We sell drives for machine axes from a catalogue, to builders of machine tools and to repair shops.
We need an AC servo motor with a holding brake, speed and position feedback, to run on our existing drive.

1. Volume is 3,000 a year. Works cost is to stay below 900 euros.
2. It gives 17.5 N·m continuously at up to 3,000 rpm and 52 N·m at peak, bolted to a metal machine frame in a 40 °C room, without a fan.
3. The drive has a 300 V DC bus and gives 35 A continuously and 110 A at peak. It needs three commutation signals, a speed voltage of 3 V per 1,000 rpm, 2,500 encoder lines, and a contact that opens when the winding overheats.
4. With the power off, it holds 12 N·m.
5. Customers' machines have a 130 mm pilot bore. Some take four 14 mm holes on a 215 mm circle, others four M10 threads on a 165 mm circle; one motor must suit both.
6. The shaft end is 32 k6 by 60 mm, plain, with an M10 centre thread.
7. Belts pull with up to 1,500 N at the middle of the shaft end. Bearings must last 20,000 hours at that load and full speed.
8. Room behind the mounting face, without cable plugs, is 450 mm long and 220 mm wide, 170 mm above the shaft's axis and 110 mm below it.
9. It weighs at most 42 kg and can be lifted by a hoist.
10. Coolant splashes it: IP65 with the plugs on.
11. The power cable leaves to the rear. Its plug has a 1 3/8-18 UNEF thread, and the socket's fixing holes lie on a 31.75 mm square. Signal plugs are M23.
12. A repair shop must be able to change the encoder without disturbing the bearings or the commutation setting.

# The design

### What the drive leaves to the motor

At 17.5 N·m and 3,000 rpm (314 rad/s) the shaft delivers 5.5 kW. With 35 A available, the hot motor must make 0.5 N·m per ampere. The bus sets the other limit: 300 V / 314 rad/s allows 0.95 V·s before the motor's own voltage reaches it.

### Ferrite, and the length it costs

Rare-earth magnets would give a shorter motor. The room is 450 mm long, however, and the cost aim favours ferrite. I choose six poles of ferrite tiles 8 mm thick, in a stator of 102 mm bore and 150 mm length.

Tiles of 0.43 T leave about 0.34 T at the bore. Each phase has six coils of ten turns in series, and two phases carry current at a time, so 240 conductors work. 240 × 0.34 T × 0.150 m × 0.051 m × 35 A = 21.8 N·m cold. Ferrite loses about 16 % by 100 °C, which leaves 18.3 N·m. The poles' edges take a little more, and I expect 17.8 N·m at the rotor. Iron loss takes 70 / 314 = 0.22 N·m of it, and seal and bearings more than the 0.08 that then remains above 17.5.

Ten turns is the smallest number that comes near: nine would give 16 N·m. The cold motor makes 0.624 V·s × 314 = 196 V at full speed, well below the bus. Sixteen turns would need 314 V.

The thickness of the tiles protects them at 110 A. I estimate an opposing field of 336 kA/m there, against the 390 they bear, and 53 N·m of torque. Both need a test.

The tiles sit on four steel rings, each turned 2.5 degrees against the last, a quarter of the 10 degree slot pitch, to smooth the torque. At full speed a 63 g tile pulls outward with 0.063 kg × 0.046 m × 314² = 286 N. Its bond and a 0.4 mm glass band hold it, and 0.6 mm of air remains.

### A housing that is also the cooler

With copper at 120 °C, two phases lose 2 × 0.083 Ω × 1.39 × 35² = 283 W, and the iron adds perhaps 70 W. Without a fan, this heat leaves through the housing's surface and the mounting flange.

Cast iron loses on mass. The aluminium housing weighs about 7 kg; the same shape in iron would weigh about 19 kg and take the motor to 49 kg. An aluminium casting needs draft in a long bore. A 6063 extrusion has none, and its die forms the fins, a channel for leads above the stator and another below that clocks it.

The stator is shrunk in with 0.25 mm of interference. Aluminium grows faster than steel, so about 0.1 mm is left at 100 °C. Even 1 MPa of pressure would hold 0.15 × 1 × 77,750 mm² × 0.0825 m = 960 N·m, so the stator needs no key.

### Belt pull on a plain shaft end

The bearings' centres are 22 and 262 mm behind the mounting face, and the belt pulls 30 mm in front of it. The front bearing carries 1,500 × 292 / 240 = 1,825 N, or 1.9 kN with its share of the rotor. A 6208 rated at 30.7 kN lasts (30.7 / 1.9)³ × 10⁶ / 180,000 = 23,400 hours. A slimmer 6008 of 17 kN would last 4,000.

The front bearing is clamped and locates the shaft. The 6206 at the rear slides against a wave spring, because the housing grows about 0.2 mm more than the shaft.

The 32 mm shaft end is most stressed at its shoulder: 45 N·m of bending gives 14 MPa and 52 N·m of torque gives 8 MPa in shear, 20 MPa combined. The fillet's notch may double that; C45 bears over 200 MPa in fatigue.

The shaft is 380 mm long, and I make it as two pieces under 300 mm to suit the lathe. The tail plugs 45 mm into the front piece and is welded all round; keyways and seats are finished afterwards. The seam lies under the core's last few millimetres, but behind its key and its grip on the front piece, so working torque never crosses it.

### The brake inside the winding head

A brake behind the rear bearing would add about 32 mm of length and send its torque through the welded tail. Beside the front bearing, it uses space inside the front winding head. A bought permanent-magnet brake of 14 N·m fits there. Its four M5 screws also draw the bearing retainer home. Its 0.3 mm gap is set by four shims that slide in from outside, while flange and rotor are still out of the housing.

### Commutation apart from the encoder

An encoder with commutation tracks would save parts, but every exchange would then need a new alignment. I put three Hall switches on a separate board, facing a ring magnet on the shaft. The model doesn't show the switches yet. The same hub carries the magnet of a small nine-tooth alternator, which supplies the speed voltage. Keys, a dowel, a tongue and slots in the board hold the angles to within about 4 degrees, and the last part is trimmed once.

The bought 58 mm encoder sits behind them on an adapter, driven by a bellows coupling. Three 140 °C switches in series, one on each phase's rear head, form the overheating contact.

### Cables up and out to the rear

A socket straight on top would point its plug upward. One in the rear cover would compete with the encoder for a 122 mm circle. A cast elbow on the housing turns the cable rearward and reaches 150 mm above the axis.

Phase leads rise from the rear winding head. Brake and earth leads pass the stator in the upper channel. A moulded bush lines the upper 7 mm of the opening. Signal and encoder sockets have different pins and keys, so their plugs can't be swapped.

A lip seal closes the shaft. O-rings close both housing joints, the adapter and the signal sockets; flat gaskets close the elbow, power socket and cover.

### What 3,000 a year pays for

That volume carries an extrusion die, casting dies for flange, shield, cover and elbow, and stamping dies for both lamination sheets. Castings have draft and about 0.5 mm of stock on machined faces. The adapter, shaft and core rings are turned. Bearings, brake, magnets, encoder, sockets and seals are bought.

### Assembly and repair

The wound stator is shrunk in from the rear. Elbow and power socket follow while both ends are open. The rotor, complete with brake and flange, enters from the front, and then the shield closes the rear. Tachometer, Hall board, encoder and cover go on from behind.

To change the encoder, a repairer first props any hanging load and uncouples the shaft from it, then takes off the cover, removes a sealed M6 plug underneath, turns the shaft with the brake released until the coupling's front screw faces that hole, loosens it, and takes out two adapter screws.

### Check against the brief

1. Cost: not costed. Ferrite, the extrusion, the die castings and bought feedback units serve it.
2. Torque and speed: missed narrowly on paper, as drag takes more than the 2 % that 17.8 N·m leaves. Pack and rotor must grow: 10 mm more gives 17.8 × 160 / 150 = 19 N·m, within the room. Then this and the peak, estimated at 53 N·m, are to be tested. The continuous rating depends on the metal frame: I expect the housing at about 86 °C there, but 110 °C, past the encoder's 100, if the motor hangs in free air. The catalogue therefore asks for such a frame and, as either burns a hand, for a guard that lets air through.
3. Drive: voltage met, with 196 V at full speed and 25 V in the hot winding at 110 A, of 300; encoder met, 2,500 lines; overheating contact met, at 140 °C. Speed voltage and commutation angle are to be tested after trimming.
4. Holding: not shown hot. The brake is ordered for 14 N·m, but its magnets weaken in the winding head's heat; the order must name at least 12 N·m at that temperature. Even cold it gives less than the continuous torque, so the brake can't hold every load that the motor can drive. A hanging load could then fall, so the catalogue limits it to 12 N·m at the shaft.
5. Mounting: met, with a 130 mm pilot, four 14 mm holes on 215 mm and four M10 threads on 165 mm.
6. Shaft end: met, 32 k6 by 60 mm, plain, with its M10 thread.
7. Bearings: fatigue life met by calculation, 23,400 hours; the life of their grease in so warm a housing is to be worked out and tested, with a high-temperature grease that the order must still name.
8. Room: met; 402 mm long, 192 mm wide or at most 201 over the eyes of point 9, 150 mm above the axis and 96 mm below.
9. Mass: met, about 37 kg. Lifting: met by calculation, on two M8 eyes. The front one sits 82.5 mm off the axis and about 80 mm ahead of the centre of mass, so a motor on it alone would pull at about 50 degrees, past the 45 that its standard allows. The second stands 160 mm behind it on the other side, which puts the centre of mass midway; at 90 mm the motor would hang tail down and pull the rings sideways. The eyes are √(160² + 165²) = 230 mm apart, so two slings of 250 mm, which the catalogue asks for, pull at 27 degrees (115 / 250 = sin 27°). Each carries 37 / (2 × cos 27°) = 21 kg, of the 95 that DIN 580 allows an M8 eye at up to 45 degrees. Every motor leaves the works with both eyes tight and their rings within 4 degrees of the slings' line. Shims of up to 0.6 mm under the collars set them and are left out of the model. A trial lift must prove the angles.
10. IP65: to be tested.
11. Cables: met, with a 1 3/8-18 UNEF socket on its 31.75 mm square and M23 for signals. Two elbow screws lie under the socket and need a stub key. The opening's inner edge is bare below the bush, so leads must be laced clear of it. A chafed lead could make the housing live, so that edge is also rounded by hand to 1 mm before the stator goes in, and woven glass sleeves cover the leads there; their fit in the bush has to be tried. The model shows the edge sharp and the leads without sleeves.
12. Encoder exchange: met; bearings and Hall board stay in place.

### What holds up the release

The trial lift of point 9 and the trial fit of the sleeved leads in point 11 come before release. So do the longer pack of point 2, the brake's hot torque of point 4, the costing of point 1 and the tests of points 2, 3, 7 and 10. The catalogue must also be printed with its entries from points 2, 4 and 9.

design.py (build123d, millimetres) builds the pieces and their assembly, and ends with product, the parts list, where each made piece names the folder of its shop programs. Its other words: bodies: what moves as one, the first standing still; joins: how the copies of a body hold; joints: a tree, each at 0 in the pose drawn; cables: drawn only; order: each copy with the way it comes from, and how far; show: about six seconds of the product at work; in_place: wound, tied or threaded where it sits; yearly: how many are made in a year; spec: the ratings, loads, sizes and flows of such a product; drives: what moves each axis; tools: tool points with their payload. Part 1 of 3:

FILE: design.py
"""AC servo motor, frame 112, stack B: six poles, 17.5 N m, 3000 rpm, with holding brake, tachometer and encoder.

Pieces on the motor's axis are drawn with z pointing to the rear and y up. A station is a distance behind the mounting face.
Half sections are lists of (radius, z) or (radius, z, corner radius).
"""
from functools import cache
from math import cos, radians, sin, tan

from build123d import *


# Frame
FRAME = 192
AXIS_HEIGHT = FRAME / 2
STOCK = 0.5  # on the machined faces of castings
DRAFT = 1
POCKET_DRAFT = 3
PITCH = {3: 0.5, 4: 0.7, 5: 0.8, 6: 1, 8: 1.25, 10: 1.5, 20: 1.5}  # M20 is the sockets' fine thread
TAP_DRILL = {3: 2.5, 4: 3.3, 5: 4.2, 6: 5, 8: 6.8, 10: 8.5, 20: 18.5}
CLEARANCE = {3: 3.4, 4: 4.5, 5: 5.5, 8: 9}
DRILL_ANGLE = 140
GASKET_T, GASKET_GAP = 1, 0.8  # free and squeezed
CORD, GROOVE_W, GROOVE_DEPTH = 2, 2.7, 1.6  # O-rings and their grooves
SPIGOT_D, SPIGOT_BORE, SPIGOT_L, SPIGOT_PLAY = 176, 167, 8, 0.06  # centres flange and shield in the housing
GROOVE_FROM = 2.3  # from the joint face to a spigot's groove
TIE_X, TIE_Y = 58, 79  # the M8 screws of flange and shield

# Front flange: IEC 60072 pilot 130 j6, with hole circles of 215 and 165
FLANGE_T, FLANGE_CLIP = 18, 21
PILOT_D, PILOT_H, PILOT_BORE = 130, 4, 122
MOUNT_CIRCLE, MOUNT_HOLE, INNER_CIRCLE = 215, 14, 165
RECESS_FLOOR, RING_POCKET_FLOOR, CORNER_POCKET_FLOOR = 7, 12, 10
RING_POCKET_RADII = 66, 84.5
RING_POCKET_WEDGE = [(2.5, 40), (38.5, 40), (57.5, 89), (2.5, 89)]
CORNER_POCKET = [(66, 88.5, 3), (25, 88.5, 3), (48.5, 75.5, 4), (51.5, 68.5, 5), (66, 68.5, 8)]
EJECTOR_R, RIB_EJECTOR_R, RIB_PAD_AT = 44.5, 72.5, 2.5
SEAL_D, SEAL_W, SEAL_AT = 52, 7, 1
SEAL_FIT = 0.2  # DIN 3760 allowance on the seal's rubber rim
FRONT_BEARING, FRONT_BEARING_AT = (40, 80, 18), 13  # 6208
SEAT_PLAY, BEARING_GRIP = 0.02, 0.01  # H7 seats, k5 journals and the k6 shaft end
HUB_END = 33
RECESS_HOLE_CIRCLE = 98

# Housing
HOUSING_L = 260
HOUSING_END = FLANGE_T + HOUSING_L
PANEL_HALF, FIN_ROOT, SHELF = 35.5, 87.5, 64
FINS = [(PANEL_HALF, AXIS_HEIGHT, 0.6), (PANEL_HALF, 91.5, 1.5), (40.5, 91.5, 1.5), (40.5, AXIS_HEIGHT, 0.8), (46, AXIS_HEIGHT, 0.8),
        (46.3, FIN_ROOT, 2.5), (51.7, FIN_ROOT, 2.5), (52, AXIS_HEIGHT, 1.3), (55, AXIS_HEIGHT, 1.3),
        (55.3, FIN_ROOT, 2.5), (60.7, FIN_ROOT, 2.5), (61, AXIS_HEIGHT, 1.3), (SHELF, AXIS_HEIGHT, 1.3), (65, 72, 6)]  # an eighth of the section
RAW_BORE, RELIEF_D = 163, 170  # as extruded, and round the rear winding head
CHANNEL_W, CHANNEL_R = 14, 87.5  # the upper channel takes the leads, the lower one the stator's nose
EARTH_R, EARTH_ANGLE, EARTH_BOSS_W = 75, 123, 13  # a bead of the extrusion, left standing as the boss of the earth screw
EARTH_AT, EARTH_BOSS_L = 32, 12  # its face is milled and stays bare
TIE_THREAD = 20
EYE_X, EYE_AT, REAR_EYE_AT, EYE_TURN = 82.5, 76, 236, 42  # the centre of mass lies midway; the rings stay within the frame's width and 4 degrees of the slings' line
EYE_SEAT_D, EYE_THREAD = 21, 15
PLATE_L, PLATE_W, PLATE_T, PLATE_AT, PLATE_X, RIVET_PITCH = 76, 38, 0.5, 66.5, 6.5, 70
PLATE_CORNER, PLATE_HOLE = 2, 2.3
RIVET_D, RIVET_L, RIVET_HOLE_DEPTH = 2, 5, 5.5

# Stator
STATOR_D, STATOR_BORE, STATOR_AT = 165, 102, 90
SHEET_T, SHEETS, SLOTS, POLES = 0.5, 300, 36, 6
STACK = SHEET_T * SHEETS
SLOT_ANGLES = [360 * (k + 0.5) / SLOTS for k in range(SLOTS)]
PACK_END = STATOR_AT + STACK
SHRINK_FIT = 0.25  # steel in aluminium: 0.1 is left at 100 C, and the grip lasts to 150 C
NOSE_ANGLE, NOSE_TIP_R, NOSE_PLAY, NOSE_CORNER = 270, 85, 0.4, 0.8  # the sheets' nose clocks the pack in the housing
SLOT = [(50, 1.5), (52, 1.5), (53, 3.15), (74, 5)]  # radius and half width, from mouth to floor; the teeth are 3 wide
WELD_NOTCH_D, WELD_NOTCH_ANGLE = 5, 40  # behind teeth
LINER_T, LINER_OUT, WEDGE_T, WEDGE_R = 0.5, 3, 1.5, 53.9
TURNS, STRANDS, WIRE_D = 10, 5, 1.32  # a coil; 0.083 ohm a phase at 20 C
COIL_IN, COIL_OUT, COIL_ANGLE, COIL_SPAN = 54.7, 73.2, 5.6, 5  # a coil side in its slot; the span counts slots
LEG_OUT, LEG_ANGLE, LEG_FLAT_AT, LEG_BEND = 69.2, 7, 5.5, 8  # outside the pack it is pressed flatter and wider, to pass under the other heads
HEAD_R, HEAD_CORNER = 79, 2
TIERS = {"U": (6, 18, 70.2), "V": (32, 38.5, 62.5), "W": (19, 31, 70.2)}  # heads: from the pack, and inner radius
PHASE_AXIS = {name: 50 + k * 720 / POLES / 3 for k, name in enumerate(TIERS)}  # the middle of each first coil, 120 electrical degrees apart
COIL_ARC = COIL_SPAN * 360 / SLOTS
TAPE_T = 0.3  # round the heads
TIES, TIE_ANGLE, TIE_W, TIE_T = 6, 10, 1.5, 0.3  # lace each end's heads together
SWITCH_ANGLES, SWITCH_ARC, SWITCH_W, SWITCH_T = {"U": 170, "V": 155, "W": 140}, 9, 6, 3.5  # one on each phase's rear head

# Shaft: DIN 748 end 32 k6 x 60, with a centre thread M10
SHAFT_D, SHAFT_L, CENTRE_THREAD = 32, 60, 22
BRAKE_SEAT_D, BRAKE_HUB_AT, COLLAR_D, COLLAR_AT = 48, 52, 56, 74
CORE_BORE, CORE_FIT, BALANCE_T, BALANCE_D = 50, 0.05, 8, 98
BALANCE_FIT = 0.09  # aluminium on steel: 0.04 is left at 110 C
BALANCE_BORE = CORE_BORE + CORE_FIT - BALANCE_FIT
BRAKE_FIT = 0.03  # the armature's hub is shrunk on against the collar, and has no end float
SEAM_AT, SEAM_D, SEAM_ROOM = 236, 46, 4  # shaft and tail are each under 300 long; they are welded here, then milled and ground as one
TAIL_D, TAIL_L, TAIL_FIT, VENT_D = 30, 45, 0.05, 3  # the plug that centres the tail, and the vent of its bore
BALANCE_HOLES, BALANCE_CIRCLE, BALANCE_PIN = 12, 80, 5
REAR_BEARING, REAR_BEARING_AT = (30, 62, 16), 254  # 6206
TACHO_SEAT_D, TACHO_HUB_AT, TACHO_HUB_L = 12, 281, 21.5
HUB_GRIP, NUT_ROOM_D, NUT_WASHER = 14, 25, (10.5, 20, 2)  # the hub's length under its nut, the counterbore, and an ISO 7089 washer
WASHER_AT = TACHO_HUB_AT + HUB_GRIP
STUB_D, STUB_AT, SHAFT_END, STUB_FLAT = 6, 310, 320, 0.5
CIRCLIPS = {40: (37.5, 1.75, 4.4), 48: (45.5, 1.75, 5), 30: (28.6, 1.5, 3.5)}  # DIN 471: groove, thickness, width
CIRCLIP_LUGS = {40: 6, 48: 6.9, 30: 5}
BEARING_WASHER = (40.1, 50, 1)  # DIN 988, chosen to leave no play: it gives the 6208 a full abutment
CIRCLIP_AT = {40: FRONT_BEARING_AT - BEARING_WASHER[2] - CIRCLIPS[40][1], 48: BRAKE_HUB_AT - CIRCLIPS[48][1], 30: REAR_BEARING_AT + REAR_BEARING[2]}
BRAKE_KEY, BRAKE_KEY_AT = (8, 7, 18, 4), 63  # DIN 6885: width, height, length, depth in the shaft
TACHO_KEY, TACHO_KEY_AT = (4, 4, 10, 2.5), 287.5
CORE_KEY, CORE_KEY_AT = (8, 7, 125, 4), STATOR_AT + STACK / 2
KEY_ANGLE = 270  # all keys and flats lie in one line, under a north pole; as drawn they face the access hole

# Rotor
CORE_RINGS, CORE_D, MAGNET_T, MAGNET_ARC, BAND_T = 4, 84, 8, 54, 0.4  # the tiles are thick enough to keep their field at peak current
CORE_L = STACK / CORE_RINGS
SKEW = 360 / SLOTS / CORE_RINGS
KEYWAY_POLES = 0, 4, 1, 5  # from the front ring to the rear one; in this order the empty keyways balance each other
CORE_KEYWAYS = [pole * 360 / POLES - (k - (CORE_RINGS - 1) / 2) * SKEW for k, pole in enumerate(KEYWAY_POLES)]  # each ring rides on the next of them, which skews the poles
TILE_LUG_W, TILE_LUG_H, TILE_LUG_L, TILE_LUG_ROOT, TILE_EDGE = 4.2, 2.5, 5, 1.5, 1  # lugs between the tiles, and the tiles' chamfer that clears their roots
GLUE = 0.05

# Bearing retainer and brake
RETAINER_D, RETAINER_T, RETAINER_BORE = 120, 8, 52
RETAINER_GAP = 0.2  # to the flange's hub, so that the screws clamp the bearing
SHIM_T, SHIM_W, SHIM_RADII, SHIM_CORNER = 0.5, 24, (38, 63), 2  # shims of 0.3 to 0.8 slide in from outside, one under each screw, and set the brake's gap
RETAINER_AT = HUB_END + RETAINER_GAP
BRAKE_AT = RETAINER_AT + RETAINER_T + SHIM_T
BRAKE_D, BRAKE_BORE, BRAKE_L, BRAKE_FLANGE_T, BRAKE_CIRCLE, BRAKE_GAP = 98, 62, 22, 4, 110, 0.3
BRAKE_PLUG, BRAKE_PLUG_R = (25, 7, 8), 72  # length, width and height, on the flange's inner side

# Rear shield; its z counts from the housing's end
SHIELD_D, SHIELD_T, EAR_R = 188, 8, 10
SHIELD_L, CONE_END_R, CONE_ANGLE = 71, 61.5, 20
SHIELD_RIBS, SHIELD_POCKET_FLOOR = 4, 65
SPRING_ROOM = 3
REGISTER_D, REGISTER_L = 102, 7  # centres the encoder adapter
SIGNAL_AT, SIGNAL_ANGLE = 329, 67.5
SIGNAL_SEAT_R, SIGNAL_SEAT_D = 62.5, 28  # the seat lies 1.2 or more below the cone all round
ACCESS_THREAD, ACCESS_PLUG_R = 12.5, 72.5  # an M6 hole underneath lets a straight driver reach the coupling

# Tachometer and Hall board
TACHO_D, TACHO_BORE, TACHO_AT, TACHO_SHEETS, TACHO_TEETH = 80, 45.6, 284, 20, 9
TACHO_SHEET_T, TACHO_PLAY, TACHO_NOTCH_D = 0.5, 0.1, 3
TACHO_STACK = TACHO_SHEETS * TACHO_SHEET_T
TOOTH_W, TACHO_YOKE_R, TACHO_SHOE_R = 7, 35, 24.3
TACHO_TURNS, TACHO_WIRE = 35, 0.5  # a coil; three in series give 10 V at 3000 rpm
COIL_FROM, COIL_L, COIL_BUILD = 25.5, 7, 1.7  # along its tooth, and three layers thick
CAP_T, CAP_PLAY, CAP_DEPTH, CAP_GUARD_H, CAP_RADII = 1, 0.05, 3, 2.7, (23.3, 36.5)  # the insulating caps on both ends of the pack
TONGUE_W, TONGUE_R, TONGUE_NOTCH_W = 3, 35, 6.6  # the clamp ring's tongue clocks the pack by its cap, with 3 degrees of trim each way
INDEX_PIN, INDEX_R, INDEX_Z, INDEX_FIT = (2, 8), 19.5, 12, 0.02  # a dowel over the hub's keyway enters a notch at a north pole of each ring magnet
TACHO_MAGNET, HALL_MAGNET = (36, 44, 13), (32, 44, 3)  # bore, outside, length
CLAMP_RING_D, CLAMP_RING_BORE, CLAMP_RING_T, CLAMP_NIP = 96, 74, 2.5, 0.4  # the pack stands out of its seat by the nip
SPACER_CIRCLE, SPACER_L, SPACER_STUD, SPACER_HOLE = 86, 7, 8, 5  # a 12 mm chuck passes the shield's wall down to their holes
BOARD_AT = TACHO_AT + TACHO_STACK + CLAMP_RING_T + SPACER_L
BOARD_D, BOARD_BORE, BOARD_T, BOARD_SLOT = 97, 26, 1.6, 6
HALL_R, HALL_ANGLES = 19, [axis + 240 for axis in PHASE_AXIS.values()]  # each latch stands on the axis of its phase, two pole pairs on
PLUG_R, TACHO_PLUG_ANGLE = 32, 205
LEAD_HOLE_D, LEAD_HOLE_R, LEAD_HOLE_ANGLE = 6, 30, 240

# Encoder, adapter and cover
ADAPTER_AT = HOUSING_END + SHIELD_L
COVER_AT, COVER_D, COVER_L, COVER_WALL = 354, 122, 28, 3.5
COVER_CIRCLE = 111
ADAPTER_RIM = COVER_AT - ADAPTER_AT
GASKET_SEAT, GASKET_SEAT_D = ADAPTER_RIM - GASKET_GAP, 120  # the cover stops on the metal outside this recess
ADAPTER_CIRCLE, ADAPTER_SCREWS, ADAPTER_SINK_D = 109, 2, 6.8  # the adapter's own countersunk screws
COVER_PILOT_D, DISH_DEPTH, DISH_T = 100, 9, 5
ENCODER_AT = ADAPTER_AT - DISH_DEPTH
ENCODER_D, ENCODER_L, ENCODER_PILOT, CLAMP_CIRCLE = 58, 36, 50, 68  # 58 mm synchro flange
COUPLING_D, COUPLING_L, COUPLING_AT, SET_SCREW_IN = 19, 24, 311, 4
ENCODER_SOCKET_R, ENCODER_BOSS_T = 44, 7

# Power elbow; its z counts up from its foot. The socket's thread, rear barrel and holes are those of MIL-DTL-5015 shell 22.
ELBOW_AT, ELBOW_SQUARE, ELBOW_PITCH = 254.5, 41, 31.75
FOOT_T, COLUMN, COLUMN_H, FLUTE = 6.2, 35, 51.5, 10.5
SOCKET_H, SOCKET_PLATE_FROM, SOCKET_FACE = 32.7, 21.5, 28
COLUMN_BORE, NECK_BORE = 27, 24
BARREL_D, BARREL_L, BARREL_PLAY = 31.75, 12.7, 0.3  # the socket's rear barrel
LEAD_OPENING, BUSH_D, BUSH_WALL = 26.8, 26.6, 1.2
ELBOW_FOOT = AXIS_HEIGHT + GASKET_GAP


# Sketches and features that many pieces share

UPRIGHT, HANGING = (Align.CENTER, Align.CENTER, Align.MIN), (Align.CENTER, Align.CENTER, Align.MAX)


def outline(corners, plane=Plane.XY):
    """A closed sketch through corners, each (u, v) or (u, v, radius)."""
    points, runs = [Vector(c[:2]) for c in corners], []
    for k, corner in enumerate(corners):
        back, on = (points[k - 1] - points[k]).normalized(), (points[(k + 1) % len(points)] - points[k]).normalized()
        reach = corner[2] / slope(back.get_angle(on) / 2) if len(corner) == 3 else 0
        runs.append((points[k] + back * reach, points[k] + on * reach, -back))
    with BuildSketch(plane) as sketch:
        with BuildLine():
            for (start, end, heading), (following, *_) in zip(runs, runs[1:] + runs[:1]):
                if start != end:
                    TangentArc(start, end, tangent=heading)
                if end != following:
                    Line(end, following)
        make_face()
    return sketch.sketch


def half_section(corners):
    return outline(corners, Plane.XZ)


def ring_section(bore, outside, z0, z1, edge=0.0):
    a, b = bore / 2, outside / 2
    if not edge:
        return half_section([(a, z0), (b, z0), (b, z1), (a, z1)])
    return half_section([(a + edge, z0), (b - edge, z0), (b, z0 + edge), (b, z1 - edge), (b - edge, z1), (a + edge, z1), (a, z1 - edge), (a, z0 + edge)])


def beyond(contour, r=None, z=None):
    """What a turning tool takes away: all between its contour and a radius, a z, or both."""
    (r0, z0, *_), (r1, z1, *_) = contour[0], contour[-1]
    if r is not None and z is not None:
        return half_section([*contour, (r, z1), (r, z), (r0, z)] if r != r1 else [*contour, (r, z), (r0, z)])
    return half_section([*contour, (r, z1), (r, z0)] if z is None else [*contour, (r1, z), (r0, z)])


def polar(r, angle):
    return r * cos(radians(angle)), r * sin(radians(angle))


def circle_of(diameter, count, start=0):
    return [polar(diameter / 2, start + 360 * k / count) for k in range(count)]


def corners_of(x, y):
    return [(x, y), (-x, y), (-x, -y), (x, -y)]


def slope(angle):
    return tan(radians(angle))


def drilled_depth(d, thread):
    return thread + 2 * PITCH[d]


def point_of(d):
    return d / 2 / slope(DRILL_ANGLE / 2)


@cache
def tapped(d, thread):
    """A countersunk tapped hole that goes down from z = 0 and ends in the drill's point."""
    core, depth, sink = TAP_DRILL[d] / 2, drilled_depth(d, thread), d / 2 + 0.3
    with BuildPart() as hole:
        revolve(half_section([(0, 3), (sink, 3), (sink, 0), (d / 2, -0.3), (d / 2, -thread), (core, -thread), (core, -depth), (0, -depth - point_of(2 * core))]), Axis.Z)
    return hole.part


def facing_front(z):
    return Plane(origin=(0, 0, z), x_dir=(1, 0, 0), z_dir=(0, 0, -1))


def facing_out(r, angle, z):
    """A plane at radius r whose normal points away from the axis, with its y along the axis."""
    return Plane(origin=(*polar(r, angle), z), x_dir=(*polar(1, angle + 90), 0), z_dir=(*polar(1, angle), 0))


def groove_section(diameter, z):
    return ring_section(diameter - 2 * GROOVE_DEPTH, diameter + 2, z, z + GROOVE_W)


def keyway_top(key, d):
    _, height, _, depth = key
    return d / 2 - depth + height + 0.3


def keyway(key, d):
    width, top = key[0], keyway_top(key, d)
    return outline([(0, -width / 2), (top, -width / 2), (top, width / 2), (0, width / 2)])


# Front flange

SPIGOT_R = (SPIGOT_D - SPIGOT_PLAY) / 2
FLANGE_REACH = 126  # clears the corners as the flange turns
FRONT_SEAT_R = (FRONT_BEARING[1] + SEAT_PLAY) / 2
SPIGOT_FOOT_R, SPIGOT_TIP_R = 88.8, 88.3  # as cast
RECESS_BACK, POCKET_BACK, SPIGOT_END = 11, 16.5, FLANGE_T + SPIGOT_L + STOCK  # stations on the flange's inner side
FLANGE_CENTRE = [(25.6, SEAL_AT), (29.5, SEAL_AT, 1.5), (31, 5, 2), (38.5, 5, 1.5), (40, RECESS_FLOOR, 1), (59, RECESS_FLOOR, 3),  # seal boss and recess
                 (PILOT_BORE / 2, -PILOT_H - STOCK), (65.3, -PILOT_H - STOCK), (65.6, -STOCK), (65.6, RECESS_BACK),  # pilot
                 (46.3, RECESS_BACK, 2), (45.3, HUB_END + STOCK), (39.8, HUB_END + STOCK), (39.1, FRONT_BEARING_AT + STOCK),  # bearing hub
                 (34.5, FRONT_BEARING_AT + STOCK), (34, 9.5, 1), (24.6, 9.5), (24.3, 7.5), (25.2, 7.5)]  # seal's shoulder
BACK_RECESS = [(0, RECESS_BACK), (62.3, RECESS_BACK, 1.2), (62.8, POCKET_BACK, 1.5), (SPIGOT_BORE / 2 - 0.1, POCKET_BACK, 1.5),
               (SPIGOT_BORE / 2 + 0.5, SPIGOT_END), (0, SPIGOT_END)]
FLANGE_FACE = [(59, -PILOT_H), (PILOT_D / 2 - 0.5, -PILOT_H), (PILOT_D / 2, -PILOT_H + 0.5), (PILOT_D / 2, 0), (FLANGE_REACH, 0)]
FLANGE_BACK = [(81, FLANGE_T + SPIGOT_L), (SPIGOT_R - 0.6, FLANGE_T + SPIGOT_L), (SPIGOT_R, FLANGE_T + SPIGOT_L - 1), (SPIGOT_R, FLANGE_T), (FLANGE_REACH, FLANGE_T)]
FLANGE_SEAT = [(FRONT_SEAT_R + 0.7, HUB_END), (FRONT_SEAT_R, HUB_END - 0.7), (FRONT_SEAT_R, FRONT_BEARING_AT), (25, FRONT_BEARING_AT), (25, 7)]
SEAL_SEAT = [(SEAL_D / 2 + 0.5, SEAL_AT), (SEAL_D / 2, SEAL_AT + 0.8), (SEAL_D / 2, SEAL_AT + SEAL_W), (24, SEAL_AT + SEAL_W)]
BRAKE_THREAD, INNER_THREAD = 11, 15  # both blind
RECESS_BOSS_END, BRAKE_BOSS_END, BRAKE_BOSS_D = 20.5, 25, 11
SIDE_CORE = [(-30, 84.6, 2), (0, 90, 80), (30, 84.6, 2), (30, 92.8, 2), (-30, 92.8, 2)]  # lighten the flange from behind
SHALLOW_CORE = [(27, 85.3, 1), (38, 81.1, 20), (48, 75.3, 1), (50, 85, 4), (67, 88, 1), (67, 92.6, 1), (27, 92.6, 1)]
CORE_PINS = [(*polar(70, 45), 4.5), (*polar(93.5, 45), 2.8), (88.5, 71.5, 3.2), (71.5, 88.5, 3.2)]  # x, y and radius
BACK_CORE_DEPTH, SHALLOW_CORE_DEPTH = 13, 3
BACK_RIBS, BACK_RIB_END = 8, 24


def ring_pocket():
    inner, outer = RING_POCKET_RADII
    lean = (RING_POCKET_FLOOR + STOCK) * slope(POCKET_DRAFT)
    with BuildPart() as pocket:
        revolve(half_section([(inner, -STOCK), (outer, -STOCK), (outer - lean, RING_POCKET_FLOOR), (inner + lean, RING_POCKET_FLOOR)]), Axis.Z)
        extrude(outline(RING_POCKET_WEDGE, Plane.XY.offset(-1)), RING_POCKET_FLOOR + 2, taper=POCKET_DRAFT, mode=Mode.INTERSECT)
        fillet(pocket.edges().filter_by(lambda e: 1 < e.center().Z < RING_POCKET_FLOOR - 1), 2.5)
        fillet(pocket.edges().group_by(Axis.Z)[-1], 1.2)
    return pocket.part


def corner_pocket():
    with BuildPart() as pocket:
        extrude(outline(CORNER_POCKET, Plane.XY.offset(-STOCK)), CORNER_POCKET_FLOOR + STOCK, taper=POCKET_DRAFT)
        fillet(pocket.edges().group_by(Axis.Z)[-1], 1.2)
    return pocket.part


@cache
def flange_casting():
    half, clip = FRAME / 2, FRAME / 2 - FLANGE_CLIP
    with BuildPart() as pockets:
        add([ring_pocket(), corner_pocket()])
        mirror(about=Plane.YZ)
    back = Plane.XY.offset(FLANGE_T + STOCK)
    with BuildPart() as back_cores:
        extrude(outline(SHALLOW_CORE, back), SHALLOW_CORE_DEPTH, dir=(0, 0, -1), taper=POCKET_DRAFT)
        mirror(about=Plane.YZ)
        extrude(outline(SIDE_CORE, back), BACK_CORE_DEPTH, dir=(0, 0, -1), taper=2)
        for x, y, r in CORE_PINS:
            with Locations(back), Locations((x, y)):
                Cone(r - 0.7, r, BACK_CORE_DEPTH, align=HANGING)
    with BuildPart() as rib:
        for start, end, reach, side in ((RECESS_BACK - 0.5, POCKET_BACK - 0.5, 63, 1.9), (POCKET_BACK - 0.5, BACK_RIB_END, 85, 1.7)):
            extrude(outline([(44, -side), (reach, -side), (reach, side), (44, side)], Plane.XY.offset(start)), end - start, taper=2)
    with BuildPart() as flange:
        eighths = [(half, clip), (clip, half), (-clip, half), (-half, clip), (-half, -clip), (-clip, -half), (clip, -half), (half, -clip)]
        extrude(outline([(*c, 6) for c in eighths], back), -FLANGE_T - 2 * STOCK, taper=DRAFT)
        revolve(half_section([(0, RECESS_BACK), (SPIGOT_FOOT_R, RECESS_BACK), (SPIGOT_TIP_R, SPIGOT_END), (0, SPIGOT_END)]), Axis.Z)
        revolve(half_section(BACK_RECESS), Axis.Z, mode=Mode.SUBTRACT)
        with Locations((0, 0, RECESS_BACK)):
            Cylinder((PILOT_D + PILOT_BORE) / 4, RECESS_BACK + 1, align=HANGING, mode=Mode.SUBTRACT)
        revolve(half_section(FLANGE_CENTRE), Axis.Z)
        with PolarLocations(0, 4):
            add([pockets.part, back_cores.part], mode=Mode.SUBTRACT)
        with PolarLocations(0, BACK_RIBS, 180 / BACK_RIBS):
            add(rib.part)
        with Locations((0, 0, RECESS_BOSS_END)), PolarLocations(RECESS_HOLE_CIRCLE / 2, 4):
            Cone(5, 4.6, RECESS_BOSS_END - RECESS_BACK + 1, align=HANGING)  # close the blind holes in the recess
        with BuildSketch(Plane.XY.offset(RECESS_BACK - 0.5)):
            with PolarLocations(BRAKE_CIRCLE / 2, 4, 45):
                Circle(BRAKE_BOSS_D / 2)
                Rectangle(12, 4, align=(Align.MAX, Align.CENTER))
        extrude(amount=BRAKE_BOSS_END - RECESS_BACK + 0.5, taper=1.5)  # bosses of the brake's screws, tied to the hub
        with Locations((0, 0, RIB_PAD_AT)), PolarLocations(RIB_EJECTOR_R, 4):
            Cone(4, 4.5, 10, align=UPRIGHT)  # ejector pads on the ribs
        with Locations((0, 0, RECESS_FLOOR - 0.4)), PolarLocations(EJECTOR_R, 4, 45):
            Cone(3.4, 3.6, 2, align=UPRIGHT)  # ejector pads in the recess
        with Locations((0, 0, POCKET_BACK - 0.5)), PolarLocations(INNER_CIRCLE / 2 - 1, 4, 45):
            Cone(6.2, 5.8, 6, align=UPRIGHT)  # close the inner mounting holes
        for circle, r, depth in ((MOUNT_CIRCLE, 6.7, FLANGE_T + 2 * STOCK), (INNER_CIRCLE, 4.15, INNER_THREAD + 2.5)):
            with Locations((0, 0, -STOCK)), PolarLocations(circle / 2, 4, 45):
                Cone(r, r - 0.6, depth, align=UPRIGHT, mode=Mode.SUBTRACT)  # cored leads
        with Locations(facing_front(RECESS_FLOOR - 0.5)), PolarLocations(RECESS_HOLE_CIRCLE / 2, 4):
            Cone(1.6, 2.15, 10.5, align=HANGING, mode=Mode.SUBTRACT)  # blind holes in the recess
        with Locations((0, 0, BRAKE_BOSS_END)), PolarLocations(BRAKE_CIRCLE / 2, 4, 45):
            Cone(1.4, 1.95, 12, align=HANGING, mode=Mode.SUBTRACT)  # cored leads
    return flange.part


def make_front_flange():
    casting, brake_hole = flange_casting(), tapped(5, BRAKE_THREAD)
    with BuildPart() as flange:
        add(casting)
        for cut in (beyond(FLANGE_FACE, z=-6), beyond(FLANGE_BACK, z=30), beyond([(0, HUB_END), (60, HUB_END)], z=36),
                    beyond(FLANGE_SEAT, r=0), beyond(SEAL_SEAT, r=0), groove_section(2 * SPIGOT_R, FLANGE_T + GROOVE_FROM)):
            revolve(cut, Axis.Z, mode=Mode.SUBTRACT)
        with PolarLocations(MOUNT_CIRCLE / 2, 4, 45):
            Hole(MOUNT_HOLE / 2)
        with Locations(facing_front(0)), PolarLocations(INNER_CIRCLE / 2, 4, 45):
            add(tapped(10, INNER_THREAD), mode=Mode.SUBTRACT)
        with Locations(corners_of(TIE_X, TIE_Y)):
            Hole(CLEARANCE[8] / 2)
        with Locations((0, 0, BRAKE_BOSS_END)), PolarLocations(BRAKE_CIRCLE / 2, 4, 45):
            add(brake_hole, mode=Mode.SUBTRACT)
    return flange.part


# Housing; its z counts from its front face

SEAT_FROM = STATOR_AT - FLANGE_T
SEAT_TO = SEAT_FROM + STACK + 2
EARTH_FROM, EARTH_TO, BEAD_CUT_D = EARTH_AT - FLANGE_T, EARTH_AT - FLANGE_T + EARTH_BOSS_L, RAW_BORE - 0.4
REGISTER_DEPTH, LEAD_IN, SEAT_LEAD_IN = SPIGOT_L + 1, 0.8, 1.5
HOUSING_FRONT = [(SPIGOT_D / 2 + LEAD_IN, 0), (SPIGOT_D / 2, LEAD_IN), (SPIGOT_D / 2, REGISTER_DEPTH)]
HOUSING_REAR = [(SPIGOT_D / 2 + LEAD_IN, HOUSING_L), (SPIGOT_D / 2, HOUSING_L - LEAD_IN), (SPIGOT_D / 2, HOUSING_L - REGISTER_DEPTH), (RELIEF_D / 2, HOUSING_L - REGISTER_DEPTH),
                (RELIEF_D / 2, SEAT_TO), (STATOR_D / 2 + SEAT_LEAD_IN, SEAT_TO), (STATOR_D / 2, SEAT_TO - SEAT_LEAD_IN), (STATOR_D / 2, SEAT_FROM)]
ELBOW_SCREWS = corners_of(ELBOW_PITCH / 2, ELBOW_PITCH / 2)
EYE_HOLES = [(-EYE_X, EYE_AT - FLANGE_T), (EYE_X, REAR_EYE_AT - FLANGE_T)]
RIVET_HOLES = [(PLATE_X, PLATE_AT - FLANGE_T + side * RIVET_PITCH / 2) for side in (-1, 1)]
ELBOW_HOLES = [(x, ELBOW_AT - FLANGE_T + z) for x, z in ELBOW_SCREWS]
ELBOW_THREAD, EARTH_THREAD = 6, EARTH_BOSS_L + 2


@cache
def housing_profile():
    quarter = FINS + [(v, u, r) for u, v, r in reversed(FINS)]
    turned = [(u * c + v * s, v * c - u * s, r) for c, s in ((1, 0), (0, 1), (-1, 0), (0, -1)) for u, v, r in quarter]
    with BuildSketch() as bore:
        Circle(RAW_BORE / 2)
        with PolarLocations(EARTH_R + 10, 1, EARTH_ANGLE):
            SlotCenterToCenter(20, EARTH_BOSS_W, mode=Mode.SUBTRACT)
        fillet(bore.vertices().filter_by(lambda v: EARTH_R + 3 < Vector(v).length and (Vector(v) - Vector(polar(EARTH_R, EARTH_ANGLE))).length < EARTH_BOSS_W), 2)
        RectangleRounded(CHANNEL_W, 2 * CHANNEL_R, 2)
    with BuildSketch() as profile:
        add(outline(turned[::-1]))
        add(bore.sketch, mode=Mode.SUBTRACT)
    return profile.sketch


def make_housing():
    profile, tie_hole, eye_hole, elbow_hole = housing_profile(), tapped(8, TIE_THREAD), tapped(8, EYE_THREAD), tapped(3, ELBOW_THREAD)
    earth_hole = tapped(6, EARTH_THREAD)
    with BuildPart() as housing:
        extrude(profile, HOUSING_L, dir=(0, 0, 1))
        revolve(beyond(HOUSING_FRONT, r=0), Axis.Z, mode=Mode.SUBTRACT)
        revolve(beyond(HOUSING_REAR, r=0), Axis.Z, mode=Mode.SUBTRACT)
        for start, end in ((0, EARTH_FROM), (EARTH_TO, HOUSING_L)):
            revolve(ring_section(0, BEAD_CUT_D, start, end), Axis.Z, mode=Mode.SUBTRACT)
        with Locations(facing_front(EARTH_FROM)), Locations(polar(EARTH_R, -EARTH_ANGLE)):
            add(earth_hole, mode=Mode.SUBTRACT)
        with Locations(facing_front(0), Plane.XY.offset(HOUSING_L)), Locations(corners_of(TIE_X, TIE_Y)):
            add(tie_hole, mode=Mode.SUBTRACT)
        with Locations(facing_out(SHELF, 90, 0)), Locations([(-x, z) for x, z in EYE_HOLES]):
            Cylinder(EYE_SEAT_D / 2, 10, align=UPRIGHT, mode=Mode.SUBTRACT)
            add(eye_hole, mode=Mode.SUBTRACT)
        with Locations(facing_out(AXIS_HEIGHT, 90, 0)):
            with Locations((0, ELBOW_AT - FLANGE_T)):
                CounterSinkHole(LEAD_OPENING / 2, LEAD_OPENING / 2 + 0.4, 20, 90)  # its inner edge is rounded by hand to 1, and drawn sharp
            with Locations(ELBOW_HOLES):
                add(elbow_hole, mode=Mode.SUBTRACT)
            with Locations([(-x, z) for x, z in RIVET_HOLES]):
                Hole(RIVET_D / 2, RIVET_HOLE_DEPTH)
    return housing.part


def make_rating_plate():
    with BuildPart() as plate:
        with BuildSketch():
            RectangleRounded(PLATE_L, PLATE_W, PLATE_CORNER)
            with GridLocations(RIVET_PITCH, 0, 2, 1):
                Circle(PLATE_HOLE / 2, mode=Mode.SUBTRACT)
        extrude(amount=PLATE_T)
    return plate.part


# Stator

def slot_corners():
    return [(r, -w) for r, w in SLOT] + [(r, w) for r, w in reversed(SLOT)]


def make_stator_sheet():
    with BuildPart() as sheet:
        with BuildSketch():
            Circle((STATOR_D + SHRINK_FIT) / 2)
            with PolarLocations(NOSE_TIP_R - 4, 1, NOSE_ANGLE):
                RectangleRounded(8, CHANNEL_W - NOSE_PLAY, NOSE_CORNER)
            Circle(STATOR_BORE / 2, mode=Mode.SUBTRACT)
            with PolarLocations(0, SLOTS, SLOT_ANGLES[0]):
                add(outline(slot_corners()), mode=Mode.SUBTRACT)
            with PolarLocations(STATOR_D / 2, 4, WELD_NOTCH_ANGLE):
                Circle(WELD_NOTCH_D / 2, mode=Mode.SUBTRACT)
        extrude(amount=SHEET_T)
    return sheet.part


LINER_L, LINER_BEND, LINER_PLAY, WEDGE_W = STACK + 2 * LINER_OUT, 0.3, 0.05, 5.2
LINER = [(SLOT[2][0] + LINER_PLAY, SLOT[2][1] - LINER_PLAY), (SLOT[3][0] - LINER_PLAY, SLOT[3][1] - LINER_PLAY)]  # radius and half width, at its lips and its fold


def make_slot_liner():
    """An insulating channel; its z counts from its front end."""
    (r0, w0), (r1, w1) = LINER
    outside = [(r0, -w0), (r1, -w1, LINER_BEND + LINER_T), (r1, w1, LINER_BEND + LINER_T), (r0, w0)]
    inside = [(r0, w0 - LINER_T), (r1 - LINER_T, w1 - LINER_T, LINER_BEND), (r1 - LINER_T, LINER_T - w1, LINER_BEND), (r0, LINER_T - w0)]
    with BuildPart() as liner:
        extrude(outline(outside + inside), LINER_L, dir=(0, 0, 1))
    return liner.part


def make_slot_wedge():
    with BuildPart() as wedge:
        Box(WEDGE_T, WEDGE_W, LINER_L, align=UPRIGHT)
    return wedge.part


def head_section(name, grow=0.0):
    """A phase's head; z counts from the pack's face."""
    near, far, inner = TIERS[name]
    with BuildSketch(Plane.XZ) as head:
        with Locations(((inner + HEAD_R) / 2, (near + far) / 2)):
            RectangleRounded(HEAD_R - inner + 2 * grow, far - near + 2 * grow, HEAD_CORNER + grow)
    return head.sketch


def leg_section(name, grow=0.0):
    """A coil side from the liner's end to its head."""
    near, far, _ = TIERS[name]
    start, lean = LINER_OUT + 0.1, grow * slope(22.5)
    under = [(LEG_OUT + grow, LEG_FLAT_AT + lean), (LEG_OUT + grow, near - grow)] if near > LEG_FLAT_AT + 1 else [(COIL_OUT + grow, near - grow)]
    return half_section([(COIL_IN - grow, start), (COIL_OUT + 2 * grow, start), *under, (HEAD_R + grow, near - grow, HEAD_CORNER + grow), (HEAD_R + grow, far + grow, HEAD_CORNER + grow),
                         (COIL_IN + LEG_BEND - lean, far + grow), (COIL_IN - grow, far - LEG_BEND + lean)])


def make_phase(name):
    """Six coils in series, each wound against its neighbours; the first lies about +x and takes the lead, the sixth goes to the star.

    A coil's sides lie in their slots and its heads in the phase's own tier. The wires are drawn as one solid
    """
    near, far, inner = TIERS[name]
    sides, reach = (-COIL_ARC / 2, COIL_ARC / 2), LINER_OUT + 0.1
    with BuildPart() as end:
        for side in sides:
            revolve(leg_section(name).rotate(Axis.Z, side - LEG_ANGLE / 2), Axis.Z, LEG_ANGLE)
        revolve(head_section(name, -0.1).rotate(Axis.Z, sides[0]), Axis.Z, COIL_ARC)
    with BuildPart() as coil:
        for side in sides:
            revolve(ring_section(2 * COIL_IN, 2 * COIL_OUT, -reach, STACK + reach).rotate(Axis.Z, side - COIL_ANGLE / 2), Axis.Z, COIL_ANGLE)
        with Locations(facing_front(0), Plane.XY.offset(STACK)):
            add(end.part)
    with BuildPart() as link:
        with BuildSketch(Plane.XZ.rotated((0, 0, sides[1] + 1))):
            with Locations(((inner + HEAD_R) / 2, STACK + (near + far) / 2)):
                Circle(1.5)
        revolve(axis=Axis.Z, revolution_arc=360 / POLES - COIL_ARC - 2)
    with BuildPart() as phase:
        with PolarLocations(0, POLES):
            add(coil.part)
        with PolarLocations(0, POLES - 1, 0, 360 - 360 / POLES):
            add(link.part)
    return phase.part


def taped_room(name, grow):
    """A phase's heads at one end, with the pairs of legs that carry them."""
    arc = 360 / POLES - COIL_ARC + LEG_ANGLE + 2 * grow
    with BuildPart() as legs:
        revolve(leg_section(name, grow).rotate(Axis.Z, 180 / POLES - arc / 2), Axis.Z, arc)
    with BuildPart() as room:
        revolve(head_section(name, grow - 0.05), Axis.Z)
        with PolarLocations(0, POLES):
            add(legs.part)
    return room.part


def make_head_tape(name):
    """Half-lapped from liner to liner, it parts a phase from the others, from the frame and from the switch. It is drawn as one skin"""
    outside, inside = taped_room(name, TAPE_T), taped_room(name, 0)
    with BuildPart() as tape:
        add(outside)
        add(inside, mode=Mode.SUBTRACT)
    return tape.part


def make_head_tie():
    """One loop of lacing round the three taped heads."""
    (near, _, narrow), (last, far, wide), c = TIERS["U"], TIERS["V"], HEAD_CORNER
    with BuildSketch() as bundle:
        Polygon((narrow + c, near + c), (HEAD_R - c, near + c), (HEAD_R - c, far - c), (wide + c, far - c), (wide + c, last + c), align=None)
    with BuildPart() as tie:
        with BuildSketch(Plane.XZ):
            offset(bundle.sketch, c + TAPE_T + TIE_T)
            offset(bundle.sketch, c + TAPE_T - 0.05, mode=Mode.SUBTRACT)
        extrude(amount=TIE_W / 2, both=True)
    return tie.part


def make_thermal_switch():
    """It is drawn with its bed of resin, curved to the head"""
    r = HEAD_R + TAPE_T - 0.05
    with BuildPart() as switch:
        revolve(half_section([(r, -SWITCH_W / 2), (r + SWITCH_T, -SWITCH_W / 2, 1), (r + SWITCH_T, SWITCH_W / 2, 1), (r, SWITCH_W / 2)]).rotate(Axis.Z, -SWITCH_ARC / 2), Axis.Z, SWITCH_ARC)
    return switch.part


# Rotor

END_R, JOURNAL_R, REAR_JOURNAL_R = ((d + BEARING_GRIP) / 2 for d in (SHAFT_D, FRONT_BEARING[0], REAR_BEARING[0]))
BRAKE_SEAT_R, CORE_SEAT_R, TACHO_SEAT_R = (BRAKE_SEAT_D + BRAKE_FIT) / 2, (CORE_BORE + CORE_FIT) / 2, (TACHO_SEAT_D - SEAT_PLAY) / 2
TAIL_R, TAIL_DRILL, TAIL_DRILLED = (TAIL_D + TAIL_FIT) / 2, 25, TAIL_L + 5
STUB_R, VENT_AT = (STUB_D - SEAT_PLAY) / 2, SEAM_AT - TAIL_L - 2.5
REAR_JOURNAL_END, STUB_FLAT_AT, REAR_CENTRE_D = 275, STUB_AT + 2, 3
TACHO_SEAT_END = WASHER_AT - 0.7  # short of the washer, so that the nut clamps the hub
FRONT_SHOULDER = FRONT_BEARING_AT + FRONT_BEARING[2]
CORE_FROM, CORE_TO = STATOR_AT - BALANCE_T, STATOR_AT + STACK + BALANCE_T
SHAFT_FRONT = [(END_R - 1, -SHAFT_L), (END_R, -SHAFT_L + 1), (END_R, 0, 1.2), (JOURNAL_R - 0.6, 0), (JOURNAL_R, 1.2), (JOURNAL_R, FRONT_SHOULDER),
               (BRAKE_SEAT_R - 0.6, FRONT_SHOULDER), (BRAKE_SEAT_R, FRONT_SHOULDER + 0.6), (BRAKE_SEAT_R, COLLAR_AT), (COLLAR_D / 2, COLLAR_AT), (COLLAR_D / 2, CORE_FROM)]
SHAFT_REAR = [(SEAM_D / 2, SEAM_AT), (SEAM_D / 2, SEAM_AT - SEAM_ROOM + 1), (CORE_SEAT_R - 0.6, SEAM_AT - SEAM_ROOM), (CORE_SEAT_R, SEAM_AT - SEAM_ROOM - 1), (CORE_SEAT_R, CORE_FROM)]
SHAFT_BORE = [(TAIL_D / 2 + 1, SEAM_AT), (TAIL_D / 2, SEAM_AT - 1), (TAIL_D / 2, SEAM_AT - TAIL_DRILLED + 0.5), (TAIL_DRILL / 2, SEAM_AT - TAIL_DRILLED + 0.5)]
TAIL_FRONT = [(TAIL_R - 0.6, SEAM_AT - TAIL_L), (TAIL_R, SEAM_AT - TAIL_L + 2), (TAIL_R, SEAM_AT), (SEAM_D / 2, SEAM_AT), (SEAM_D / 2, SEAM_AT + SEAM_ROOM - 1),
              (CORE_SEAT_R - 0.4, SEAM_AT + SEAM_ROOM), (CORE_SEAT_R, SEAM_AT + SEAM_ROOM + 0.4)]
TAIL_REAR = [(STUB_D / 2 - 0.4, SHAFT_END), (STUB_R, SHAFT_END - 0.4), (STUB_R, STUB_AT), (4, STUB_AT), (5, STUB_AT - 1), (5, TACHO_SEAT_END),  # M10
             (TACHO_SEAT_R - 0.5, TACHO_SEAT_END), (TACHO_SEAT_R, TACHO_SEAT_END - 0.5), (TACHO_SEAT_R, TACHO_HUB_AT), (12, TACHO_HUB_AT), (12, REAR_JOURNAL_END),
             (REAR_JOURNAL_R - 0.6, REAR_JOURNAL_END), (REAR_JOURNAL_R, REAR_JOURNAL_END - 1), (REAR_JOURNAL_R, REAR_BEARING_AT), (18, REAR_BEARING_AT), (18, CORE_TO + 2),
             (CORE_SEAT_R - 0.6, CORE_TO + 2), (CORE_SEAT_R, CORE_TO)]
CENTRE_CONE_D = 13.5
THREAD_RELIEF = (7.7, TACHO_SEAT_END, 2.5)  # diameter, station, width


def circlip_groove(d):
    """Diameter, station and width; the wall next to the clamped ring lies flush with it."""
    groove, t, _ = CIRCLIPS[d]
    return groove, CIRCLIP_AT[d] - 0.1 * (CIRCLIP_AT[d] < STATOR_AT), t + 0.1


def key_seat(key, at, d):
    width, _, length, depth = key
    with BuildPart() as seat:
        with BuildSketch(facing_out(d / 2 - depth, 90, at)):
            SlotOverall(length, width, rotation=90)
        extrude(amount=depth + 1)
    return seat.part


def make_shaft():
    cone, centre_hole = (CENTRE_CONE_D / 2 - 5) / slope(30), tapped(10, CENTRE_THREAD)
    floor = [(TAIL_DRILL / 2, SEAM_AT - TAIL_DRILLED), (0, SEAM_AT - TAIL_DRILLED - point_of(TAIL_DRILL))]
    with BuildPart() as shaft:
        revolve(half_section([(0, -SHAFT_L), *SHAFT_FRONT, *reversed(SHAFT_REAR), *SHAFT_BORE, *floor]), Axis.Z)
        for d, at, width in map(circlip_groove, (FRONT_BEARING[0], BRAKE_SEAT_D)):
            revolve(ring_section(d, d + 4, at, at + width), Axis.Z, mode=Mode.SUBTRACT)
        with Locations(facing_front(-SHAFT_L)):
            add(centre_hole, mode=Mode.SUBTRACT)
        revolve(half_section([(0, -SHAFT_L), (CENTRE_CONE_D / 2, -SHAFT_L), (5, cone - SHAFT_L), (0, cone - SHAFT_L)]), Axis.Z, mode=Mode.SUBTRACT)
        add(key_seat(BRAKE_KEY, BRAKE_KEY_AT, BRAKE_SEAT_D), mode=Mode.SUBTRACT)
        add(key_seat(CORE_KEY, CORE_KEY_AT, CORE_BORE), mode=Mode.SUBTRACT)
        with Locations(facing_out(CORE_SEAT_R, 270, VENT_AT)):
            Hole(VENT_D / 2, CORE_SEAT_R)
    return shaft.part


def make_shaft_tail():
    with BuildPart() as tail:
        revolve(half_section([(0, SEAM_AT - TAIL_L), *TAIL_FRONT, *reversed(TAIL_REAR), (REAR_CENTRE_D / 2, SHAFT_END), (0, SHAFT_END - REAR_CENTRE_D / 2 / slope(30))]), Axis.Z)
        for d, at, width in (circlip_groove(REAR_BEARING[0]), THREAD_RELIEF):
            revolve(ring_section(d, d + 4, at, at + width), Axis.Z, mode=Mode.SUBTRACT)
        add(key_seat(TACHO_KEY, TACHO_KEY_AT, TACHO_SEAT_D), mode=Mode.SUBTRACT)
        with Locations((0, STUB_D / 2 - STUB_FLAT, STUB_FLAT_AT)):
            Box(STUB_D, 2, SHAFT_END - STUB_AT, align=(Align.CENTER, Align.MIN, Align.MIN), mode=Mode.SUBTRACT)
    return tail.part


def make_ring(bore, outside, length, edge=0.0):
    with BuildPart() as ring:
        revolve(ring_section(bore, outside, 0, length, edge), Axis.Z)
    return ring.part


RING_EDGE = 0.6
CORE_OUTSIDE = [(CORE_D / 2 - RING_EDGE, CORE_L), (CORE_D / 2, CORE_L - RING_EDGE)]

CORE_INSIDE = [(CORE_BORE / 2 + RING_EDGE, 0), (CORE_BORE / 2, RING_EDGE), (CORE_BORE / 2, CORE_L - RING_EDGE), (CORE_BORE / 2 + RING_EDGE, CORE_L)]


def make_core_ring():
    """The bed of its first tile lies about +x."""
    with BuildPart() as ring:
        revolve(half_section([*CORE_OUTSIDE, (CORE_D / 2, 0), *CORE_INSIDE]), Axis.Z)
        with BuildSketch() as lugs:
            Circle(CORE_D / 2)
            with PolarLocations(CORE_D / 2, POLES, 180 / POLES):
                Rectangle(4 * TILE_LUG_H, TILE_LUG_W)
            fillet(lugs.vertices().filter_by(lambda v: Vector(v).length < CORE_D / 2 + 1 and abs(v.Y) > 1), TILE_LUG_ROOT)
            Circle(CORE_D / 2 + TILE_LUG_H, mode=Mode.INTERSECT)
            Circle(CORE_D / 2 - TILE_LUG_H, mode=Mode.SUBTRACT)
        extrude(amount=TILE_LUG_L)
        for angle in CORE_KEYWAYS:
            extrude(keyway(CORE_KEY, CORE_BORE).rotate(Axis.Z, angle), CORE_L, dir=(0, 0, 1), mode=Mode.SUBTRACT)
    return ring.part


def make_balance_ring():
    with BuildPart() as ring:
        revolve(ring_section(BALANCE_BORE, BALANCE_D, 0, BALANCE_T, RING_EDGE), Axis.Z)
        with PolarLocations(BALANCE_CIRCLE / 2, BALANCE_HOLES):
            Hole(BALANCE_PIN / 2)  # for balancing pins
    return ring.part


def make_magnet_tile():
    with BuildPart() as tile:
        revolve(ring_section(CORE_D + 2 * GLUE, CORE_D + 2 * MAGNET_T, GLUE, CORE_L - GLUE).rotate(Axis.Z, -MAGNET_ARC / 2), Axis.Z, MAGNET_ARC)
        chamfer(tile.edges().filter_by(Axis.Z).group_by(Axis.X)[0], TILE_EDGE)
    return tile.part


def make_rotor_band():
    return make_ring(CORE_D + 2 * MAGNET_T, CORE_D + 2 * (MAGNET_T + BAND_T), STACK)


def make_key(width, height, length, depth):
    with BuildPart() as key:
        with BuildSketch():
            SlotOverall(length, width, rotation=90)
        extrude(amount=height)
    return key.part


def make_circlip(d):
    (groove, t, width), lug = CIRCLIPS[d], CIRCLIP_LUGS[d] / 2
    with BuildPart() as clip:
        with BuildSketch():
            with Locations((0, -width / 5)):
                Circle(groove / 2 + 0.8 * width)
            with Locations([polar(groove / 2 + lug, 90 + side * 360 / d) for side in (-1, 1)]):
                Circle(lug)
                Circle(1, mode=Mode.SUBTRACT)
            Circle(groove / 2, mode=Mode.SUBTRACT)
            Rectangle(2.5, d, align=(Align.CENTER, Align.MIN), mode=Mode.SUBTRACT)
        extrude(amount=t)
    return clip.part


def make_bearing_ring(size, inner):
    """The outer ring is drawn with both shields and the row of balls as one ring"""
    bore, outside, width = size
    land, ball, pitch = bore + 0.32 * (outside - bore), 0.15 * (outside - bore), (bore + outside) / 4
    with BuildPart() as ring:
        if inner:
            revolve(ring_section(bore, land, 0, width, 0.6), Axis.Z)
            with Locations((0, 0, width / 2)):
                Torus(pitch, ball + 0.02, mode=Mode.SUBTRACT)
        else:
            revolve(ring_section(outside - land + bore, outside, 0, width, 0.6), Axis.Z)
            for z in (0.8, width - 1.2):
                revolve(ring_section(land + 0.1, outside - 4, z, z + 0.4), Axis.Z)
            with Locations((0, 0, width / 2)):
                Torus(pitch, ball)
    return ring.part


def make_shaft_seal():
    lip, rim = FRONT_BEARING[0] / 2 - 0.1, (SEAL_D + SEAL_FIT) / 2
    with BuildPart() as seal:
        revolve(half_section([(rim - 0.5, 0), (rim, 0.5), (rim, SEAL_W - 0.5), (rim - 0.5, SEAL_W), (lip + 1.5, SEAL_W), (lip + 0.6, 4), (lip, 2.2), (lip + 0.8, 0.6),
                         (lip + 2.2, 0.6), (lip + 2.6, 5), (rim - 1.8, 5), (rim - 1.6, 0)]), Axis.Z)
    return seal.part


def make_wave_spring():
    """Four waves, 5 high when free; drawn a tenth into the bearing and the shield."""
    strip, waves, steps = 0.6, 4, 48
    rise = (SPRING_ROOM + 0.2 - strip) / 2
    rims = [Edge.make_spline([(*polar(r, 360 * k / steps), rise * (1 - cos(radians(360 * waves * k / steps))) - 0.1) for k in range(steps)], periodic=True) for r in (26.5, 30.5)]
    with BuildPart() as spring:
        add(Solid.extrude(Face.make_surface_from_curves(*rims), (0, 0, strip)))
    return spring.part


def make_o_ring(mean_d, cord=CORD):
    """Round as sold; it is drawn as far into its groove's floor as into the face that it seals."""
    with BuildPart() as ring:
        Torus(mean_d / 2, cord / 2)
    return ring.part


# Bearing retainer and brake; the retainer's z counts from its front face

NOSE, BRAKE_PILOT_END = RETAINER_AT - FRONT_SHOULDER, RETAINER_T + 3
NOSE_R, BRAKE_PILOT_R = FRONT_BEARING[1] / 2 - 0.02, BRAKE_BORE / 2 - 0.02
RETAINER_FRONT = [(NOSE_R - 0.5, -NOSE), (NOSE_R, 0.5 - NOSE), (NOSE_R, 0), (RETAINER_D / 2 - 0.5, 0), (RETAINER_D / 2, 0.5)]
RETAINER_REAR = [(BRAKE_PILOT_R - 0.5, BRAKE_PILOT_END), (BRAKE_PILOT_R, BRAKE_PILOT_END - 0.5), (BRAKE_PILOT_R, RETAINER_T), (RETAINER_D / 2 - 0.5, RETAINER_T), (RETAINER_D / 2, RETAINER_T - 0.5)]
RETAINER_INSIDE = [(35, -NOSE), (34, 1 - NOSE), (RETAINER_BORE / 2, 1 - NOSE), (RETAINER_BORE / 2, BRAKE_PILOT_END)]


def make_bearing_retainer():
    with BuildPart() as retainer:
        revolve(half_section([*RETAINER_FRONT, *reversed(RETAINER_REAR), *reversed(RETAINER_INSIDE)]), Axis.Z)
        with PolarLocations(BRAKE_CIRCLE / 2, 4, 45):
            Hole(CLEARANCE[5] / 2)
    return retainer.part


def make_brake_shim():
    """It lies along +x; its outer end stands out of the joint as a grip."""
    inner, outer = SHIM_RADII
    with BuildPart() as shim:
        with BuildSketch():
            with Locations(((inner + outer) / 2, 0)):
                RectangleRounded(outer - inner, SHIM_W, SHIM_CORNER)
            with Locations((BRAKE_CIRCLE / 2, 0)):
                Circle(CLEARANCE[5] / 2, mode=Mode.SUBTRACT)
        extrude(amount=SHIM_T)
    return shim.part


def make_brake_plug():
    """A keyed plug, latched in its socket; the two are drawn as one"""
    length, width, height = BRAKE_PLUG
    with BuildPart() as plug:
        Box(length, width, height - 1.5, align=UPRIGHT)
        Box(length / 2, width / 2, height, align=UPRIGHT)  # latch
    return plug.part


def make_brake_magnet():
    bore, r = BRAKE_BORE / 2, BRAKE_D / 2
    with BuildPart() as magnet:
        revolve(half_section([(bore + 0.6, 0), (RETAINER_D / 2, 0), (RETAINER_D / 2, BRAKE_FLANGE_T), (r, BRAKE_FLANGE_T), (r, BRAKE_L), (r - 4, BRAKE_L), (r - 4, BRAKE_L - 1),
                         (bore + 5, BRAKE_L - 1), (bore + 5, BRAKE_L), (bore, BRAKE_L), (bore, 0.6)]), Axis.Z)
        with PolarLocations(BRAKE_CIRCLE / 2, 4, 45):
            Hole(CLEARANCE[5] / 2)
    return magnet.part


def make_brake_armature():
    """Armature, flat spring and hub, riveted together."""
    bore, face, end = BRAKE_SEAT_D / 2, BRAKE_AT + BRAKE_L + BRAKE_GAP - BRAKE_HUB_AT, COLLAR_AT - BRAKE_HUB_AT
    r, neck = BRAKE_D / 2, BRAKE_BORE / 2 - 1
    with BuildPart() as armature:
        revolve(half_section([(bore + 0.5, 0), (neck, 0), (neck, face + 5), (neck + 2, face + 5), (neck + 2, face), (r, face), (r, face + 5), (r - 6, face + 5), (r - 6, face + 5.7),
                         (r - 3, face + 5.7), (r - 3, end), (bore + 0.6, end), (bore, end - 0.6), (bore, 0.5)]), Axis.Z)
        extrude(keyway(BRAKE_KEY, BRAKE_SEAT_D), end, dir=(0, 0, 1), mode=Mode.SUBTRACT)
    return armature.part


# Rear shield

REAR_SEAT_R = (REAR_BEARING[1] + SEAT_PLAY) / 2
SHIELD_HUB = REAR_BEARING_AT - HOUSING_END - 2
SPRING_FLOOR = REAR_BEARING_AT + REAR_BEARING[2] + SPRING_ROOM - HOUSING_END
TACHO_SHOULDER = TACHO_AT - HOUSING_END
TACHO_FLOOR = TACHO_SHOULDER + TACHO_STACK - CLAMP_NIP


def cone_r(z):
    return CONE_END_R + (SHIELD_L - z) * slope(CONE_ANGLE)


SHIELD_WALL, TACHO_ROOM_R, LEDGE_Z = 4.2, 49.3, 11
SHIELD_BODY = [(20, SPRING_FLOOR + STOCK), (25.5, SPRING_FLOOR + STOCK), (26, SPRING_FLOOR - STOCK), (30.1, SPRING_FLOOR - STOCK),  # spring's floor
               (30.8, SHIELD_HUB - STOCK), (36, SHIELD_HUB - STOCK), (37, SPRING_FLOOR, 2), (44.3, SPRING_FLOOR, 2), (44.6, -STOCK),  # bearing hub
               (SPIGOT_BORE / 2, -STOCK), (SPIGOT_BORE / 2 + 0.5, -SPIGOT_L - STOCK), (SPIGOT_TIP_R, -SPIGOT_L - STOCK), (88.6, -STOCK),  # spigot
               (90, -STOCK), (90, SHIELD_T), (cone_r(SHIELD_T), SHIELD_T, 2), (cone_r(SHIELD_L + STOCK), SHIELD_L + STOCK),  # rim and cone
               (50.7, SHIELD_L + STOCK), (TACHO_ROOM_R, TACHO_FLOOR + STOCK), (39.7, TACHO_FLOOR + STOCK), (39.3, TACHO_SHOULDER + STOCK),  # tachometer's room
               (37.5, TACHO_SHOULDER + STOCK), (37, -STOCK, 1.5), (20.3, -STOCK)]
SHIELD_POCKET = [(44.6, -STOCK), (45.2, LEDGE_Z, 2), (53.2, LEDGE_Z, 3), (54.8, SHIELD_POCKET_FLOOR, 1.5), (cone_r(SHIELD_POCKET_FLOOR) - SHIELD_WALL, SHIELD_POCKET_FLOOR, 1.5),
                 (cone_r(SHIELD_T) - SHIELD_WALL, SHIELD_T, 3), (83.3, 3, 3), (SPIGOT_BORE / 2, -STOCK)]
SHIELD_FRONT = [(81, -SPIGOT_L), (SPIGOT_R - 0.6, -SPIGOT_L), (SPIGOT_R, 1 - SPIGOT_L), (SPIGOT_R, 0), (110, 0)]
SHIELD_SEAT = [(REAR_SEAT_R + 0.7, SHIELD_HUB), (REAR_SEAT_R, SHIELD_HUB + 0.7), (REAR_SEAT_R, SPRING_FLOOR), (25, SPRING_FLOOR)]
